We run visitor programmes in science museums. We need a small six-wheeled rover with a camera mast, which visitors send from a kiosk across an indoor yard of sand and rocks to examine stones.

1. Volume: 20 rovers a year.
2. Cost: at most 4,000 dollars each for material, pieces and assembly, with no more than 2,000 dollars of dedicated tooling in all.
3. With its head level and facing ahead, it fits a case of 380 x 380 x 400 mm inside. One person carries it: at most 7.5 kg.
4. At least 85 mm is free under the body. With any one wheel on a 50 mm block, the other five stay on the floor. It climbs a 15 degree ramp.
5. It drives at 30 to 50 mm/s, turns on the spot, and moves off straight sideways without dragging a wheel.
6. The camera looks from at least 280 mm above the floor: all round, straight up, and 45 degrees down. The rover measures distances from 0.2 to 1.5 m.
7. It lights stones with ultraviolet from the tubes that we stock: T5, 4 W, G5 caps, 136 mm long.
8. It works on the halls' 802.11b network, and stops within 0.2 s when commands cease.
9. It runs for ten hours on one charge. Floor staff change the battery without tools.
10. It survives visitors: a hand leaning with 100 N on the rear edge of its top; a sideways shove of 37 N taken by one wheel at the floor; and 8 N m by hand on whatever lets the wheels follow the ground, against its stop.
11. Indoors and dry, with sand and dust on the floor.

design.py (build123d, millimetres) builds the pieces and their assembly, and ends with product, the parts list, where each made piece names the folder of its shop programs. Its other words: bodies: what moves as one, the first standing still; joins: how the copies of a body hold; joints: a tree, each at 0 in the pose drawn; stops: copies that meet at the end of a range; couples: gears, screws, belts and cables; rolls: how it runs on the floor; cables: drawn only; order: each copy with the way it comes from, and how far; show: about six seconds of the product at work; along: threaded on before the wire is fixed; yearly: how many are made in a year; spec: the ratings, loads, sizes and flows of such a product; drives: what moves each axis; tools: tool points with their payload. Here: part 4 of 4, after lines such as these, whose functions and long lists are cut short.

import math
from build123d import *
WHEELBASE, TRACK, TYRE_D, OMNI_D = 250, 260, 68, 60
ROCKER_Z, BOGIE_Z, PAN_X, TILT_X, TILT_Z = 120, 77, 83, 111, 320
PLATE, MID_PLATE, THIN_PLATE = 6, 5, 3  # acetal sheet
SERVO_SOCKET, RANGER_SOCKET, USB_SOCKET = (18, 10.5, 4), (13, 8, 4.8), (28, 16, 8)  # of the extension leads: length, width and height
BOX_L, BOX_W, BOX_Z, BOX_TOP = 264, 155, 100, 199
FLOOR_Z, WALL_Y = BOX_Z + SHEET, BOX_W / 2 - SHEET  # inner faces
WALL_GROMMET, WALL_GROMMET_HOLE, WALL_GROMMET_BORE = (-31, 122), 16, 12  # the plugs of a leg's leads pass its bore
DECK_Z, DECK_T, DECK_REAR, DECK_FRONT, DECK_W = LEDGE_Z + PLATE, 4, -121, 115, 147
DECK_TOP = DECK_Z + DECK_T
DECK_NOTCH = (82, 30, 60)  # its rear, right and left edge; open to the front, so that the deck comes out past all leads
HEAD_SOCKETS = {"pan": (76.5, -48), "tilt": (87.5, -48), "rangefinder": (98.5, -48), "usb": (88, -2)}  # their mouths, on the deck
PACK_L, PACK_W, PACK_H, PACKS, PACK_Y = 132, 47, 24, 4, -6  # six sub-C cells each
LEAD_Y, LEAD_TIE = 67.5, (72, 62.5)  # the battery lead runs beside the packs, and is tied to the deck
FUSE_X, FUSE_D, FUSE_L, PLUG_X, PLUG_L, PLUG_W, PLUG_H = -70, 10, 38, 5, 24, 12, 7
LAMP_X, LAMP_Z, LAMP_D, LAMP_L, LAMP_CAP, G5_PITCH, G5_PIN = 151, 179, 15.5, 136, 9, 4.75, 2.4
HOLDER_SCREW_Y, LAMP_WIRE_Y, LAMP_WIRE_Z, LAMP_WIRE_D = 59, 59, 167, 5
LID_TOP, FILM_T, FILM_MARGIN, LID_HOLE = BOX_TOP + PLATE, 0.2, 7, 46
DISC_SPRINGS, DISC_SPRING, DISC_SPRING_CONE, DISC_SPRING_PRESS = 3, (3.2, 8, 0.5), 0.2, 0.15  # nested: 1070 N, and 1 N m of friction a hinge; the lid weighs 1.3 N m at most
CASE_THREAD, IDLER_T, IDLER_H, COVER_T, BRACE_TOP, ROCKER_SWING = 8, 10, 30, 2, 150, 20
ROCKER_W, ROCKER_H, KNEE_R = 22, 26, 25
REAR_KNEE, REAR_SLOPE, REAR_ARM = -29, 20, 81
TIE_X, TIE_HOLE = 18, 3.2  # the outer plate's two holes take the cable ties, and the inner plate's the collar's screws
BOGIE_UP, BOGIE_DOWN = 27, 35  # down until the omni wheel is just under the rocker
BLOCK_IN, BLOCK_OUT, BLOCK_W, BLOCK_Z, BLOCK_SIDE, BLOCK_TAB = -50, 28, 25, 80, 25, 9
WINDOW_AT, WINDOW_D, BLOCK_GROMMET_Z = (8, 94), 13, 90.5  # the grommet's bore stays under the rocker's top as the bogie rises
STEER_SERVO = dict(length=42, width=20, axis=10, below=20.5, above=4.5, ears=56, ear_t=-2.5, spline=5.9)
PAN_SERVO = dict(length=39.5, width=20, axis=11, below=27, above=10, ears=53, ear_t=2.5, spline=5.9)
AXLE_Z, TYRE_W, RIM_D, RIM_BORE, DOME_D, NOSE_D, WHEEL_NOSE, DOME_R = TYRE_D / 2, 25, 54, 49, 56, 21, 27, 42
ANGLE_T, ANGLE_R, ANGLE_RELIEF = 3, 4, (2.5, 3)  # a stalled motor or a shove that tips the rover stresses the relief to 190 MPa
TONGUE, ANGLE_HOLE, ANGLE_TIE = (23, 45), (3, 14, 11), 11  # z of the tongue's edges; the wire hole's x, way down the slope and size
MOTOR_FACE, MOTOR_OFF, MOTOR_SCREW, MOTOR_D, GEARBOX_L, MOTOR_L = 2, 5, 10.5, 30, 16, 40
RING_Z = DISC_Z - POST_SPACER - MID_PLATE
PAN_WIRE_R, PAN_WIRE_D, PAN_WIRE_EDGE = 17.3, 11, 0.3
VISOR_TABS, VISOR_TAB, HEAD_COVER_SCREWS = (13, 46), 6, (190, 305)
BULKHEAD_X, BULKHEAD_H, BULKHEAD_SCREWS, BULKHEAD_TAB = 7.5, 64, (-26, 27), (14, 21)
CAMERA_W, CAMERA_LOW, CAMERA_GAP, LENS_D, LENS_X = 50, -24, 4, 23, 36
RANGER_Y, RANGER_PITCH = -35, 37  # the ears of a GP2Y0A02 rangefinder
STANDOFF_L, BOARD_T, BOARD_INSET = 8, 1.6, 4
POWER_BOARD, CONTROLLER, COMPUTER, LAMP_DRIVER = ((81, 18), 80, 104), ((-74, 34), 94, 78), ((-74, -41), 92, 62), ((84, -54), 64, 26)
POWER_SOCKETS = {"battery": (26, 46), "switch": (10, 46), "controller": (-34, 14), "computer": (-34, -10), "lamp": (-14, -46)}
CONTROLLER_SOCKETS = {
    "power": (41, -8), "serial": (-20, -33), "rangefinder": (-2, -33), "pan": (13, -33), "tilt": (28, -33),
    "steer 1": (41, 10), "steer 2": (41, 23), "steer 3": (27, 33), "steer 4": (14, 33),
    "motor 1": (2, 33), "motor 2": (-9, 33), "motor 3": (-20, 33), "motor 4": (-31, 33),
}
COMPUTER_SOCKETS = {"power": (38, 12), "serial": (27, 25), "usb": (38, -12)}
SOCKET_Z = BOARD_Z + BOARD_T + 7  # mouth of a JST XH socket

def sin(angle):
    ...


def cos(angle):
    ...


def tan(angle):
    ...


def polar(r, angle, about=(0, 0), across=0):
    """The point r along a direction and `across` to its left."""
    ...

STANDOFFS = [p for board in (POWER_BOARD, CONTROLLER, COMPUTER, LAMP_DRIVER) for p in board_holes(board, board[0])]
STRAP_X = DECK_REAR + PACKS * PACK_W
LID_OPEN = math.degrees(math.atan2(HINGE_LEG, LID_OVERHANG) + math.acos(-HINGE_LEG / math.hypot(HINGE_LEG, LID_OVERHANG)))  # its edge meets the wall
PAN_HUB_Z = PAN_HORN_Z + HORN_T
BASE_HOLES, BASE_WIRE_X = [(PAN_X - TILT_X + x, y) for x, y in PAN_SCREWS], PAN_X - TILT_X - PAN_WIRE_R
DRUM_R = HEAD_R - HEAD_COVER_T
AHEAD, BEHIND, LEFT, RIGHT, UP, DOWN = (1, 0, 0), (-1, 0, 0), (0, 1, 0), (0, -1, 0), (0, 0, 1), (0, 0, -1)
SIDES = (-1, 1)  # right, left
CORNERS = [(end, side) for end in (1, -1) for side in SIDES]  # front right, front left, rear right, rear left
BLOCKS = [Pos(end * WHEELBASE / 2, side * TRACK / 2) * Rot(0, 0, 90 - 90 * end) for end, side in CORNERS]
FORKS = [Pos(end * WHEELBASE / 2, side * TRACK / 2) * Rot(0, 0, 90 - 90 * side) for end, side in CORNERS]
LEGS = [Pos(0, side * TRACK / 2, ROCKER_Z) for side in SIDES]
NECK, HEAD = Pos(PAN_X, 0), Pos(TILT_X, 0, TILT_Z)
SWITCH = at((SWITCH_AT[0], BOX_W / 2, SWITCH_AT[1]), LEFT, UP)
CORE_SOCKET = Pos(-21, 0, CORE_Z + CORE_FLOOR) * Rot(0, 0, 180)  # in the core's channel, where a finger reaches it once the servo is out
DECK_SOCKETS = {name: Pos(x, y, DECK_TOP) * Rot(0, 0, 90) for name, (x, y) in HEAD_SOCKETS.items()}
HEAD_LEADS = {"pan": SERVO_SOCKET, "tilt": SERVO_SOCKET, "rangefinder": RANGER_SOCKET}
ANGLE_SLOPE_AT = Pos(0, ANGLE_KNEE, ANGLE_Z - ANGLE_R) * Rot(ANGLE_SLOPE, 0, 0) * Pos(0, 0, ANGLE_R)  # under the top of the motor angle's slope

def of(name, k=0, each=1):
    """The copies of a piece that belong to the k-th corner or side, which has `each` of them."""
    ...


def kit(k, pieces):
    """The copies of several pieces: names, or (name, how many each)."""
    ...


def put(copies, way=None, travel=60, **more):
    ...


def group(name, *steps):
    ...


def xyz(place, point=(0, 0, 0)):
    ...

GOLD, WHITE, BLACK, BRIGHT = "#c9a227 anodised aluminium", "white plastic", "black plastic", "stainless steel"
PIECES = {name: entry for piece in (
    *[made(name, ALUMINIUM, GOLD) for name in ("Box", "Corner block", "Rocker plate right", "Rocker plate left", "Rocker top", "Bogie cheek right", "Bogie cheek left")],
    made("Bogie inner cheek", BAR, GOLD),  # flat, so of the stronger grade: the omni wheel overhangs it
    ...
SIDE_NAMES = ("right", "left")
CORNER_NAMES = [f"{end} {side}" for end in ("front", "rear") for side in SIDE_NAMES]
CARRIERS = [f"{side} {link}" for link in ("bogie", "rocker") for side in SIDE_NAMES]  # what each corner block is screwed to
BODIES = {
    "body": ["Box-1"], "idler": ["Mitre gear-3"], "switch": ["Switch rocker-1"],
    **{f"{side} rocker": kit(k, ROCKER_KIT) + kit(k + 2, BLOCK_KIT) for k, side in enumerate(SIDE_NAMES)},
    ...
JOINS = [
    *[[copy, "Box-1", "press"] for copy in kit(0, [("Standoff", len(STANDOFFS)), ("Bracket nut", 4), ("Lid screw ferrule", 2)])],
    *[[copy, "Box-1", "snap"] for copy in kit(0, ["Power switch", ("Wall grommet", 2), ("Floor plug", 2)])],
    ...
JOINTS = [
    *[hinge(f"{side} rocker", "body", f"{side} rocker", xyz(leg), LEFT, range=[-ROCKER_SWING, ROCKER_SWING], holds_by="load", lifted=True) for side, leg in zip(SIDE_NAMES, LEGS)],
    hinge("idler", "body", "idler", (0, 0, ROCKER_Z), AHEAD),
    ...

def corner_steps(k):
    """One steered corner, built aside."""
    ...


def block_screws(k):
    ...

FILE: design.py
def leg_steps(k):
    """One rocker with its bogie, two corners and omni wheel, built aside and put on its shaft."""
    side, out, inward = SIDE_NAMES[k], (0, SIDES[k], 0), (0, -SIDES[k], 0)
    pivots = of("Bogie screw", k, 2)
    return [group(
        f"{side} leg", put(of("Rocker top", k)), put(of("Rocker grommet", k), UP, 10),
        group(f"{side} hub", put(of(f"Rocker plate {SIDE_NAMES[1 - k]}", k)), put(of("Rocker collar", k), inward, 10), put(of("Collar screw", k, 2), out, 10)),
        put(f"@{side} hub", inward, 10), put(of("Rocker top screw", 1 + k, 6), inward, 10),
        put(of("Bogie bearing", k), out, 30), put(of("Rocker spacer", k), out, 30), put(of(f"Rocker plate {side}", k), out, 10), put(of("Rocker top screw", 3 * k, 6), out, 10),
        put(of("Leg tie", k, 2), in_place="tied"), put(of("Bogie pin", k), out, 30),
        group(f"{side} bogie", put(of("Bogie inner cheek", k)), put(f"Bogie cheek {side}-1", out, 30), put(of("Bridge screw", k, 2), inward, 10), put(of("Bridge nut", k, 2), out, 30),
              put(of("Omni axle", k), out, 30), put(of("Omni axle screw", k), inward, 15)),
        put(f"@{side} bogie", DOWN, 70), put(pivots[0], RIGHT, 15), put(pivots[1], LEFT, 15),
        put(kit(k, ["Omni frame", ("Omni roller", 6)]), out, 60), put(of("Omni washer", k), out, 10), put(of("Omni bolt", k), out, 15),
        corner_steps(k), put(f"@{CORNER_NAMES[k]} corner", AHEAD, 70), *block_screws(k), corner_steps(k + 2), put(f"@{CORNER_NAMES[k + 2]} corner", BEHIND, 70), *block_screws(k + 2)),
        put(f"@{side} leg", out, 70), put(of("Rocker washer", k), out, 40), put(of("Rocker screw", k), out, 45), put(of("Collar set screw", k), UP, 20)]


def wall_steps(k):
    out, inward = (0, SIDES[k], 0), [0, -SIDES[k] * 12, 0]
    return [put(of("Bracket nut", k, 2), path=[inward, [-20, 0, 0], [0, 0, 60]]), put(of("Wall grommet", k), out, 20), put(of("Bearing block", k), path=[inward, [0, 0, 110]]),
            put(of("Wall bush", k), out, 30), put(of("Bearing block screw", k, 2), out, 30)]


ORDER = [
    put("Box-1"), put(of("Standoff", 0, len(STANDOFFS)), DOWN, 15), *[put(kit(k, ["Lid screw ferrule", "Lid thumb screw"]), DOWN, 15) for k in range(2)],
    *wall_steps(0), *wall_steps(1), put("Front panel-1", UP, 110), put("Rear panel-1", UP, 110),
    put(of("Panel screw", 0, 4), AHEAD, 15), put(of("Panel screw", 1, 4), BEHIND, 15),
    group("differential", put("Differential case-1"), put("Case bush-1", path=[[0, 8, 0], [0, 0, 40]]), put("Case bush-2", RIGHT, 10), put("Case bush-3", path=[[0, -8, 0], [0, 0, 40]]),
          put("Case bush-4", LEFT, 10), put("Idler axle-1", AHEAD, 60), put(of("Mitre gear", 0, 2), UP, 40), put(of("Gear shim", 0, 2), UP, 40), put("Mitre gear-3", AHEAD, 40),
          put("Gear shim-3", AHEAD, 20), put("Idler washer-1", AHEAD, 20), put("Idler plate-1", AHEAD, 20), put(of("Idler plate screw", 0, 4), AHEAD, 25)),
    put("@differential", UP, 110), put(of("Case screw", 0, 4), DOWN, 15), put("Rocker shaft-1", RIGHT, 90), put("Rocker shaft-2", LEFT, 90), put(of("Gear pin", 0, 2), UP, 100),
    put(of("Floor plug", 0, 2), DOWN, 15), group("brace", put("Differential cover-1"), put(of("Brace nut", 0, 2), LEFT, 10), put(of("Brace nut", 1, 2), RIGHT, 10)), put("@brace", UP, 80),
    put(of("Differential cover screw", 0, 4), UP, 80), put(of("Brace screw", 0, 2), RIGHT, 30), put(of("Brace screw", 1, 2), LEFT, 30),
    put("Power board-1", UP, 100), put("Controller board-1", path=[[0, 0, 5], [0, -6, 0], [0, 0, 100]]),
    group("computer", put("Computer-1"), put("Wireless card-1", BEHIND, 70)), put("@computer", UP, 100), put("Lamp driver-1", UP, 100), put(of("Board screw", 0, len(STANDOFFS)), UP, 100),
    put(["Power switch-1", "Switch rocker-1"], LEFT, 40), put("Lamp plate-1", AHEAD, 20), put(of("Lamp plate screw", 0, 2), AHEAD, 20), put(of("Lamp holder", 0, 2), AHEAD, 20),
    put(of("Holder screw", 0, 2), AHEAD, 35),
    put(kit(0, ["Lamp tube", ("Lamp cap", 2)]), AHEAD, 25, turn={"at": [LAMP_X, 0, LAMP_Z], "axis": list(LEFT), "angle": 90}),
    put("Lamp bracket-1", RIGHT, 20), put("Lamp bracket-2", LEFT, 20), put(of("Bracket screw", 0, 2), RIGHT, 20), put(of("Bracket screw", 1, 2), LEFT, 20),
    *leg_steps(0), *leg_steps(1),
    put("Ledge-1", path=[[0, 6, 0], [0, 0, 60]]), put("Ledge-2", path=[[0, -6, 0], [0, 0, 60]]), put(of("Ledge screw", 0, 2), UP, 60),
    put(of("Hinge post", 1, 2), RIGHT, 20), put(of("Hinge wall washer", 0, 2), UP, 40), put(of("Hinge wall screw", 0, 2), path=[[0, 12, 0], [0, 0, 40]]),
    # Every lead is in its socket on the boards before the deck goes in; what is plugged later is plugged on top of it.
    group("deck", put("Deck-1"), put("Battery strap-1", in_place="threaded")), put("@deck", UP, 60), put(of("Deck screw", 0, 4), UP, 60),
    put(kit(0, [("Head socket", 2), "Rangefinder socket", "USB socket"]), UP, 50), *[put(pack, UP, 50) for pack in of("Battery pack", 0, PACKS)],
    put("Fuse holder-1", UP, 50), put(["Battery plug-1", "Battery socket-1"], UP, 50), put("Lead tie-1", in_place="tied"),
    group("mast",
          group("drum", put("Camera plate-1"), put(kit(0, ["Camera", "Camera lens", "Camera light"]), AHEAD, 20), put(of("Camera screw", 0, 3), AHEAD, 35), put("Rangefinder-1", AHEAD, 35),
                put(of("Rangefinder screw", 0, 2), AHEAD, 35), put("Head side right-1", RIGHT, 15), put("Head side left-1", LEFT, 15), put(of("Camera plate screw", 0, 2), RIGHT, 15),
                put(of("Camera plate screw", 1, 2), LEFT, 15), put(["Tilt servo-1", "Tilt servo output-1"], LEFT, 30), put(of("Tilt servo screw", 0, 2), LEFT, 20),
                put("Tilt pivot-1", path=[[0, 15, 0], [-50, 0, 0]])),
          put("@drum"), put("Right cheek-1", RIGHT, 15), put("Tilt pivot screw-1", RIGHT, 20), put("Head cover-1", (-1, 0, 0.6), 110),
          *[put(of("Head cover screw", k, 2), (cos(a), 0, sin(a)), 50) for k, a in enumerate(HEAD_COVER_SCREWS)], put("Head tie-1", in_place="tied"),
          group("turntable", put("Pan hub-1"), put("Pan horn-1", DOWN, 10), put(of("Pan horn screw", 0, 2), DOWN, 15),
                group("disc", put("Neck disc-1"), put(of("Neck insert", 0, 3), UP, 10), put(of("Neck post", 0, 3), DOWN, 20)), put("@disc", UP, 90),
                put("Thrust washer-1", UP, 10), put("Head base-1", UP, 10), put(of("Pan hub screw", 0, 3), UP, 20)),
          put("@turntable", path=[[0, 8, 0], [0, 0, -40]]), put(of("Right cheek screw", 0, 2), RIGHT, 20),
          group("left cheek", put("Left cheek inner-1"), put("Tilt horn-1", LEFT, 10), put(of("Tilt horn screw", 0, 4), LEFT, 10)), put("@left cheek", LEFT, 20), put("Tilt spline screw-1", LEFT, 15),
          put("Left cheek middle-1", LEFT, 15), put("Left cheek outer-1", LEFT, 15), put(kit(0, [("Left cheek screw", 2), ("Layer screw", 2)]), LEFT, 25),
          put(of("Post spacer", 0, 3), DOWN, 85), group("pan drive", put("Pan ring-1"), put(["Pan servo-1", "Pan servo output-1"], UP, 35), put(of("Pan servo screw", 0, 4), UP, 25)),
          put("@pan drive", DOWN, 70), put(of("Neck nut", 0, 3), DOWN, 50), put(of("Post foot", 0, 3), DOWN, 50), put(of("Post washer", 0, 3), DOWN, 20), put("Neck collar-1", DOWN, 85)),
    group("lid", put("Lid-1"), put(of("Lid insert", 0, 2), DOWN, 10), put(of("Hinge post", 0, 2), DOWN, 10), put(of("Hinge lid screw", 0, 2), UP, 20), put("Solar film-1", UP, 10),
          put("@mast", UP, 30), put(of("Neck washer", 0, 3), DOWN, 10), put(of("Neck lock nut", 0, 3), DOWN, 10)),
    put("@lid", UP, 30), put(of("Friction washer", 0, 2), RIGHT, 15),
    *[put(copy, way, 15) for k, way in enumerate((AHEAD, BEHIND)) for copy in kit(k, ["Spring seat", ("Disc spring", DISC_SPRINGS), "Hinge rivet"])],
]


# ---- Cables ----
# Supply: four NiMH packs in series, 28.8 V and 3 Ah, through the 3.15 A fuse in their lead, the battery plug, the power board's 4 A fuse and the lit rocker switch.
#   The packs come out with their fuse and plug to be charged; the rover draws 0.3 A on average and 2.8 A at most.
# Power board: 5 V logic (1 A), 5 V servos (5 A; all six at stall take 4.6 A) and 16 V (2.5 A), each from its own step-down converter.
#   Controller board: 16 V (which also feeds its own 5 V regulator), the servo rail on two cores, three returns, the battery's divider and the lamp's gate, by one eight-core cable.
#   Computer: 5 V logic by two wires; RS232 to the controller by a three-core cable. It feeds the camera by USB.
#   Lamp driver: 16 V, switched by the power board's transistor; two wires go on to each lamp holder.
# Controller board:
#   Gear motors, 16 V, 0.5 A each at stall: one DRV8871 bridge (limited to 2 A) for each side; a red and a black wire to each.
#   Steering, pan and tilt servos, 5 V, 0.9 A at most: a pulse output and a three-wire lead each.
#   Rangefinder, 5 V: an analogue input, by a three-wire lead.
# No plug fits a socket of another kind: battery JST VH 2, switch VH 3, motors XH 2, servos XH 3, computer XH 4, link XH 8, lamp PH 2, rangefinder PH 3, serial PH 4.
# Servos, rangefinder and camera keep their own leads, and plug into extensions of their own kind: in each corner block, and on the deck for the mast.
#   The head's plugs pass the pan hub, the rangefinder's first, and the split green loom goes on over their leads;
#   a leg's harness is laid as the leg is built, and its plugs pass the wall's grommet.
# Each lead is drawn to the mouth of its socket, without its plug
# There are no brakes, encoders or stop button: the switch cuts all rails, and the controller drops its drives 120 ms after the last command.

FINE_WIRE, WIRE, HEAVY_WIRE, USB_CORD, CORD, LINK_CORD, BEND = 1, 1.3, 2, 2.5, 3, 5, 3.2  # diameters, and the least radius in diameters
LEG_LOOM, LEG_LOOM_R, HEAD_LOOM, HEAD_LOOM_R = 7, 10, 10, 21  # split corrugated tubing with bores of 5.5 and 8.5, and the radius that it lies in
RED, YELLOW, GREY, GREEN = "red plastic", "yellow plastic", "grey plastic", "#46e060 plastic"
PAIR, TRIPLE = (RED, BLACK), (RED, BLACK, YELLOW)
OVERHEAD = 146  # wires cross the box between the differential and the ledges
LEG_LANE, HEAD_LANE = 1.75, 2.6  # between leads that lie side by side
WIRE_R, LEAD_R, USB_R = BEND * WIRE, BEND * FINE_WIRE + FINE_WIRE / 2, BEND * USB_CORD


def course(radius, *runs):
    """A way through runs of (body, corners), rounded at every corner: its stations are (body, point, direction)."""
    corners = [(body, Vector(p)) for body, points in runs for p in points]
    ways = [(b[1] - a[1]).normalized() for a, b in zip(corners, corners[1:])]
    stations = [(*corners[0], ways[0])]
    for (body, p), before, after in zip(corners[1:], ways, ways[1:]):
        back = radius * tan(before.get_angle(after) / 2)
        stations += [(body, p - before * back, before), (body, p + after * back, after)] if back > 0.5 else [(body, p, after)]
    return stations + [(*corners[-1], ways[-1])]


def backward(stations):
    return [(body, p, -way) for body, p, way in stations[::-1]]


def beside(stations, aside):
    """The course of a wire that keeps its place in a bundle; `aside` is that place at the start."""
    aside, before, moved = Vector(aside), stations[0][2], []
    for body, p, way in stations:
        aside, before = aside - (before + way) * (aside.dot(way) / (1 + before.dot(way))), way
        moved.append((body, p + aside, way))
    return moved


def onward(stations, radius, *runs):
    """The same course, carried on from its end."""
    body, p, way = stations[-1]
    return stations + course(radius, (body, [p, p + way * radius]), *runs)[1:]


def cable(d, finish, stations):
    return {"d": d, "finish": finish, "through": [[body, [round(v, 2) for v in p], [round(v, 3) for v in way]] for body, p, way in stations]}


def lead(d, finishes, stations):
    """One wire of each finish, side by side."""
    n, across = len(finishes), Plane((0, 0, 0), z_dir=stations[0][2])
    return [cable(d, finish, beside(stations, across.from_local_coords(polar(d / 2 / sin(180 / n), 360 * k / n)))) for k, finish in enumerate(finishes)]


def in_box(d, finish, *corners):
    return cable(d, finish, course(BEND * d, ("body", corners)))


def placed(place, *points):
    return [xyz(place, p) for p in points]


def socket(board, sockets, name, up=OVERHEAD, aside=(0, 0)):
    """From a socket's mouth straight up."""
    x, y = (a + b + c for a, b, c in zip(board[0], sockets[name], aside))
    return [(x, y, SOCKET_Z), (x, y, up)]


def on_controller(name, **more):
    return socket(CONTROLLER, CONTROLLER_SOCKETS, name, **more)


def on_power_board(name, **more):
    return socket(POWER_BOARD, POWER_SOCKETS, name, **more)


def on_computer(name, **more):
    return socket(COMPUTER, COMPUTER_SOCKETS, name, **more)


def leg_loom(k):
    """Out of the rocker's grommet, back along its top, and into the wall's. It crosses behind the knee, where the opening lid's edge passes over it"""
    s, (x, z), top = SIDES[k], WALL_GROMMET, ROCKER_H / 2
    return course(LEG_LOOM_R, (f"{SIDE_NAMES[k]} rocker", placed(LEGS[k], (0, 0, top), (0, 0, top + LEG_LOOM_R + 1), (REAR_KNEE - 13, 0, top + LEG_LOOM))),
                  ("body", [(x, s * (BOX_W / 2 + 11), z), (x, s * (WALL_Y - 4), z)]))

def corner_cables(k):
    """A corner's two motor wires, its servo's extension, and the servo's own lead. In the front arm they hang in a belly, to let the bogie drop."""
    (end, s), block, fork, leg = CORNERS[k], BLOCKS[k], FORKS[k], LEGS[k % 2]
    inboard, rocker, carrier, turning = -s * end, f"{SIDE_NAMES[k % 2]} rocker", CARRIERS[k], f"{CORNER_NAMES[k]} fork"
    tied = [(end * x, s * y, z) for x, y, z in ((1.1, 0, ROCKER_H / 2), (1.1, 0, 8.1), (9.5, 0, 5), (11.5, 6.7, -7), (TIE_X + 7, 6.7, -7))]
    belly = [(36, -s * 3, -3), (42, -s * 3, -33)] if end > 0 else []
    arm = course(WIRE_R + 1.3, (rocker, placed(leg, *tied, *belly)),
                 (carrier, placed(block, (BLOCK_IN - (15 if end > 0 else 1), 0, BLOCK_GROMMET_Z), (BLOCK_IN + 2.5, 0, BLOCK_GROMMET_Z))))

    def to_corner(lane, name, **more):
        loom = beside(leg_loom(k % 2), (end * 1.1, LEG_LANE * lane, 0))
        return backward(onward(loom, WIRE_R, ("body", [(WALL_GROMMET[0] + 3, s * 44, OVERHEAD), *on_controller(name, **more)[::-1]]))) + beside(arm, (0, LEG_LANE * lane, 0))[1:]

    def to_motor(tag):
        lane, back = end * tag * inboard, MOTOR_FACE - MOTOR_L - 4
        inside = [(x, inboard * y, BLOCK_GROMMET_Z + 0.7 * tag) for x, y in ((-12, 1), (-4, 8.5), (WINDOW_AT[0] - 1, 8.5), (WINDOW_AT[0] - 1, 16))]
        way = to_corner(lane, f"motor {k + 1}", aside=(-1.25 * tag, 0), up=OVERHEAD - 3 * k) + course(WIRE_R, (carrier, placed(block, (-24, LEG_LANE * end * lane, BLOCK_GROMMET_Z), *inside)))
        over, dive = ANGLE_T + 1.7 + 0.8 * tag, -ANGLE_HOLE[1] - 1 - 0.8 * tag
        slope = placed(fork * ANGLE_SLOPE_AT, (12, -24, over), (12, -2.5, over), (ANGLE_HOLE[0], -2.5, over), (ANGLE_HOLE[0], dive, over), (ANGLE_HOLE[0], dive - 2, -4.2))
        loop = onward(way, BEND * CORD, (carrier, placed(block, (20 + tag, inboard * 54, 104 + tag))), (turning, placed(fork, (12, -58, 68 + tag)) + slope[:1]))
        return loop[:-1] + course(WIRE_R, (turning, [loop[-2][1], *slope, *placed(fork, (7 * tag, back, 53), (10 * tag, back + 1, AXLE_Z + MOTOR_OFF + 1.5))]))[1:]

    length, _, height = SERVO_SOCKET
    extension = to_corner(0, f"steer {k + 1}", up=OVERHEAD + 3) + course(LEAD_R, (carrier, placed(block * CORE_SOCKET, (length + 1, 0, height / 2), (length, 0, height / 2))))
    own = [(x, inboard * y, z) for x, y, z in ((-16.5, 0, 89.5), (-11, 1, 89), (-4, 8.5, 88), (11, 8.5, 88), (11, 17, 96), (17, 17, 113), (19, 3, 121), (STEER_SERVO["axis"], 0, 124))]
    own = course(LEAD_R, (carrier, placed(block * CORE_SOCKET, (0, 0, height / 2), (-2, 0, height / 2)) + placed(block, *own)))
    return [*[cable(WIRE, finish, to_motor(tag)) for finish, tag in zip(PAIR, (1, -1))], *lead(FINE_WIRE, TRIPLE, extension), *lead(FINE_WIRE, TRIPLE, own)]


# The green loom lies in a loop on the deck, to let the lid open.
HEAD_LOOM_WAY = course(HEAD_LOOM_R, ("lid", [(PAN_X - 12, -10, BOX_TOP + 3)]), ("body", [(STRAP_X + 7, -2, 181), (STRAP_X + 7, 42, 180), (118.5, 42, 184), (110.5, -46, DECK_TOP + HEAD_LOOM / 2 + 1)]))
HEAD_WIRE_Z = USB_CORD / 2 + 0.4 - DRUM_R
# From the tie the head's three leads lie side by side. A loop behind the drum winds onto it as the head looks up, and a bight beside the hub's stem unrolls as it pans:
# they are 128 and 92 long, and the ends of the ranges take 107 and 70.
HEAD_WAY = course(
    USB_R, ("head", placed(HEAD, (1.5, 0, HEAD_WIRE_Z))), ("yoke", placed(HEAD, *[(x, y, HEAD_WIRE_Z) for x, y in ((-28, 0), (-28, 33), (-60, 33), (-60, 14), (BASE_WIRE_X, 0))])),
    ("yoke", placed(NECK, *[(x, y, PAN_HUB_Z + 1) for x, y in ((-PAN_WIRE_R, 0), (-15, -15))])),
    ("lid", placed(NECK, (3, -20, PAN_HUB_Z + 1), *[(x, y, RING_Z + MID_PLATE + 3.5) for x, y in ((3, -22), (-17, -20), (-24, 0))], (-24, 0, 222), (-13.5, -14, 211), (-12.3, -10.8, 204)))
) + HEAD_LOOM_WAY


def to_deck(stations, name, radius, turn, z):
    """From the green loom's end, back round into a socket on the deck."""
    x, y = HEAD_SOCKETS[name]
    over = [(x, y - 22, z + 5), (x, y - 8, z)] if name == "usb" else []
    return onward(stations, radius, ("body", [(stations[-1][1].X, turn, z + 7), (x, turn, z + 5 * bool(over)), *over, (x, y, z)]))


def head_cables():
    """The leads of camera, rangefinder and both servos, and their extensions from the deck to the boards."""
    (camera_x, ranger_x), ranger_y = [BULKHEAD_X + PLATE + x for x in (CAMERA_GAP + BOARD_T / 2, 5)], RANGER_Y - 12.5
    camera = course(USB_R, ("head", placed(HEAD, (camera_x, 0, CAMERA_LOW), (camera_x, 0, -31.5), (4, 0, HEAD_WIRE_Z + 0.4)))) + HEAD_WAY
    starts = {
        "rangefinder": course(LEAD_R, ("head", placed(HEAD, *[(ranger_x, y, z) for y, z in ((ranger_y, 0), (-54, 0), (-54, -11), (-45, -11), (-45, -27), (-12, -27))],
                                                      (17, -HEAD_LANE, -31), (4, -HEAD_LANE, HEAD_WIRE_Z + 0.4)))) + beside(HEAD_WAY, (0, -HEAD_LANE, 0)),
        "tilt": course(LEAD_R, ("head", placed(HEAD, (0, 16, -22), (0, 16, -27), (5.5, HEAD_LANE, -27), (6, HEAD_LANE, HEAD_WIRE_Z), (2, HEAD_LANE, HEAD_WIRE_Z))))
        + beside(HEAD_WAY, (0, HEAD_LANE, 0)),
        "pan": course(LEAD_R, ("lid", placed(NECK, (0, -PAN_SERVO["axis"], 213), (0, -17, 213), (-11.7, -16, 212.5), (-10.6, -13.1, 205.3))))
        + beside(HEAD_WAY, (0, 0, HEAD_LANE))[-len(HEAD_LOOM_WAY):]}
    z, down = DECK_TOP + USB_SOCKET[2] / 2, DECK_NOTCH[1] + 10
    x, y, _ = xyz(DECK_SOCKETS["usb"], (USB_SOCKET[0], 0, 0))
    cables = [cable(USB_CORD, BLACK, to_deck(camera, "usb", USB_R, -69, z)), in_box(USB_CORD, BLACK, (x, y, z), (x, down, z), (x, down, OVERHEAD), *on_computer("usb")[::-1])]
    for k, (name, (length, _, height)) in enumerate(HEAD_LEADS.items()):
        (x, y, z), lane = xyz(DECK_SOCKETS[name], (length, 0, height / 2)), HEAD_SOCKETS["rangefinder"][0] + HEAD_LANE * k
        tail = [(x, y, z), (x, y + 9 - 3 * k, z), (lane, y + 18 - 3 * k, z), (lane, down, z), (lane, down, OVERHEAD + 3 * k), *on_controller(name, up=OVERHEAD + 3 * k)[::-1]]
        cables += lead(FINE_WIRE, TRIPLE, to_deck(starts[name], name, LEAD_R, -65 + 3 * k, z)) + lead(FINE_WIRE, TRIPLE, course(LEAD_R, ("body", tail)))
    return cables


def pack_end(k, pole):
    return DECK_REAR + (k + 0.5) * PACK_W + 12 * pole, PACK_Y + PACK_L / 2, DECK_TOP + PACK_H / 2


def battery_leads():
    """Plus goes from the rear pack by the fuse, and minus from the front pack, to the plug. From the socket both go on under the tie and down the deck's notch."""
    (x0, y, z), (x1, _, _), down = pack_end(0, -1), pack_end(PACKS - 1, 1), DECK_NOTCH[2] - 9
    fuse_z, plug_z, tied_z, red, black = DECK_TOP + FUSE_D / 2, DECK_TOP + PLUG_H / 2, DECK_TOP + 1.1, LEAD_Y - 2.7, LEAD_Y + 2.7
    plug, back = PLUG_X - PLUG_L / 2, PLUG_X - 36
    runs = [(RED, [(x0, y, z), (x0, LEAD_Y + 1, z - 2), (FUSE_X - FUSE_L / 2 - 6, LEAD_Y, fuse_z), (FUSE_X - FUSE_L / 2, LEAD_Y, fuse_z)]),
            (RED, [(FUSE_X + FUSE_L / 2, LEAD_Y, fuse_z), (FUSE_X + FUSE_L / 2 + 8, LEAD_Y, fuse_z), (back, red, plug_z), (plug, red, plug_z)]),
            (BLACK, [(x1, y, z), (x1, 73, z + 6), (back, 73, z + 9), (back, black, plug_z), (plug, black, plug_z)])]
    for pole, finish, lane in ((1, RED, red), (-1, BLACK, black)):
        mouth, above = on_power_board("battery", up=SOCKET_Z + 14, aside=(-2 * pole, 0))
        runs.append((finish, [(PLUG_X + PLUG_L, lane, plug_z), (45, lane, plug_z), (60, lane, tied_z), (90, lane, tied_z), (mouth[0], lane, fuse_z), (mouth[0], down, fuse_z),
                              (mouth[0], down, OVERHEAD), above, mouth]))
    return [in_box(HEAVY_WIRE, finish, *corners) for finish, corners in runs]


def switch_lead(tag, finish):
    x, y, z = xyz(SWITCH, (7 * tag, 0, -20))
    back, low = y - 11 - 3 * tag, SOCKET_Z + 11
    return in_box(HEAVY_WIRE, finish, (x, y, z), (x, back, z), (x + 4 * tag, back, low), *on_power_board("switch", up=low, aside=(4 * tag, 0))[::-1])


def lamp_lead(s):
    x, y = LAMP_DRIVER[0][0] + 22, LAMP_DRIVER[0][1] + 2 * s
    return lead(WIRE, (WHITE, WHITE), course(WIRE_R, ("body", [
        (x, y, SOCKET_Z), (x, y, 132), (DECK_FRONT + 2.5, s * LAMP_WIRE_Y, 145), (DECK_FRONT + 2.5, s * LAMP_WIRE_Y, LAMP_WIRE_Z), (LAMP_X - 7, s * LAMP_WIRE_Y, LAMP_WIRE_Z),
        (LAMP_X - 7, s * (LAMP_L / 2 + 5), LAMP_WIRE_Z - 2), (LAMP_X - 7, s * (LAMP_L / 2 + 5), LAMP_Z - 8)])))


CABLES = [
    *[in_box(HEAVY_WIRE, RED, a, (a[0], a[1] + 8, a[2] + 3), (b[0], b[1] + 8, b[2] + 3), b) for a, b in ((pack_end(k, 1), pack_end(k + 1, -1)) for k in range(PACKS - 1))],
    *battery_leads(), switch_lead(1, RED), switch_lead(0, RED), switch_lead(-1, BLACK),
    in_box(LINK_CORD, GREY, *on_power_board("controller", up=OVERHEAD + 9), *on_controller("power", up=OVERHEAD + 9)[::-1]),
    *lead(WIRE, PAIR, course(WIRE_R + 1, ("body", on_power_board("computer", up=OVERHEAD + 9) + on_computer("power", up=OVERHEAD + 9)[::-1]))),
    in_box(CORD, GREY, *on_computer("serial", up=130), *on_controller("serial", up=130)[::-1]),
    *lead(WIRE, PAIR, course(WIRE_R + 1, ("body", on_power_board("lamp", up=130) + socket(LAMP_DRIVER, {"in": (-26, 0)}, "in", up=130)[::-1]))), *lamp_lead(-1), *lamp_lead(1),
    *[cable(LEG_LOOM, "black rubber", leg_loom(k)) for k in range(2)], *[wire for k in range(4) for wire in corner_cables(k)],
    cable(HEAD_LOOM, GREEN, HEAD_LOOM_WAY), *head_cables(),
]


def steer(*angles):
    return {f"{corner} steering": angle for corner, angle in zip(CORNER_NAMES, angles)}


SPIN = round(math.degrees(math.atan2(WHEELBASE, TRACK)))  # each axle points at the rover's middle

product = {
    "name": "Personal Exploration Rover",
    "yearly": 20,
    "pieces": PIECES,
    "bodies": BODIES,
    "joins": JOINS,
    "joints": JOINTS,
    "stops": [
        *[{"joint": f"{side} rocker", "at": s * ROCKER_SWING, "between": [f"Gear pin-{k + 1}", "Differential cover-1"]} for k, side in enumerate(SIDE_NAMES) for s in SIDES],
        *[{"joint": f"{side} bogie", "at": end, "between": [f"Corner block-{k + 1}", f"Rocker plate right-{k + 1}"]} for k, side in enumerate(SIDE_NAMES) for end in (-BOGIE_UP, BOGIE_DOWN)],
        {"joint": "lid", "at": 0, "between": ["Lid-1", "Box-1"]}, {"joint": "lid", "at": round(LID_OPEN, 1), "between": ["Lid-1", "Box-1"]}],
    "couples": [{"follows": "idler", "drive": "right rocker", "ratio": 1, "between": ["Mitre gear-3", "Mitre gear-1"]},
                {"follows": "left rocker", "drive": "idler", "ratio": -1, "between": ["Mitre gear-2", "Mitre gear-3"]}],
    "drives": [
        *[{"joint": f"{corner} wheel", "by": [f"Gearmotor-{k + 1}", f"Motor shaft-{k + 1}"], "rated": 0.6, "peak": 1.5, "speed": 67} for k, corner in enumerate(CORNER_NAMES)],
        *[{"joint": f"{corner} steering", "by": [f"Steering servo-{k + 1}", f"Steering servo output-{k + 1}"], "rated": 0.18, "peak": 0.55, "speed": 200} for k, corner in enumerate(CORNER_NAMES)],
        {"joint": "pan", "by": ["Pan servo-1", "Pan servo output-1"], "rated": 0.3, "peak": 0.9, "speed": 200},
        {"joint": "tilt", "by": ["Tilt servo output-1", "Tilt servo-1"], "rated": 0.1, "peak": 0.3, "speed": 300}],
    "tools": [{"on": "Camera lens-1", "at": xyz(HEAD, (LENS_X, 0, 0)), "payload_kg": 0}],
    "rolls": {"along": list(AHEAD), "wheels": [*[[f"{corner} wheel", f"Tyre-{k + 1}"] for k, corner in enumerate(CORNER_NAMES)],
                                               *[[f"{side} omni wheel", *of("Omni roller", k, 6)] for k, side in enumerate(SIDE_NAMES)]]},
    "cables": CABLES,
    "order": ORDER,
    "show": [
        {"move": {"pan": 100, "tilt": 25}, "seconds": 1}, {"move": {"pan": -100, "tilt": -15}, "seconds": 1.5},
        {"move": {"pan": 0, "tilt": 0, **steer(SPIN, -SPIN, -SPIN, SPIN)}, "seconds": 1}, {"move": steer(0, 0, 0, 0), "seconds": 0.6},
        {"move": {"roll": 100, "tilt": -35}, "seconds": 2.5}, {"light": True, "seconds": 0.6}],
    "spec": {"size": [330, 340, 360], "grams": 6800, "volts": 28.8, "run_hours": 10, "loads": [
        {"on": "Lid-1", "newtons": 100, "way": list(DOWN), "at": [-160, 0, LID_TOP]},  # a hand leans on the lid's tail
        {"on": "Tyre-3", "newtons": 37, "way": list(LEFT), "at": xyz(FORKS[2])},  # one wheel takes the sideways shove that tips the rover
        {"joint": "right rocker", "newton_metres": 8}]},  # a hand turns a leg against its stop
}
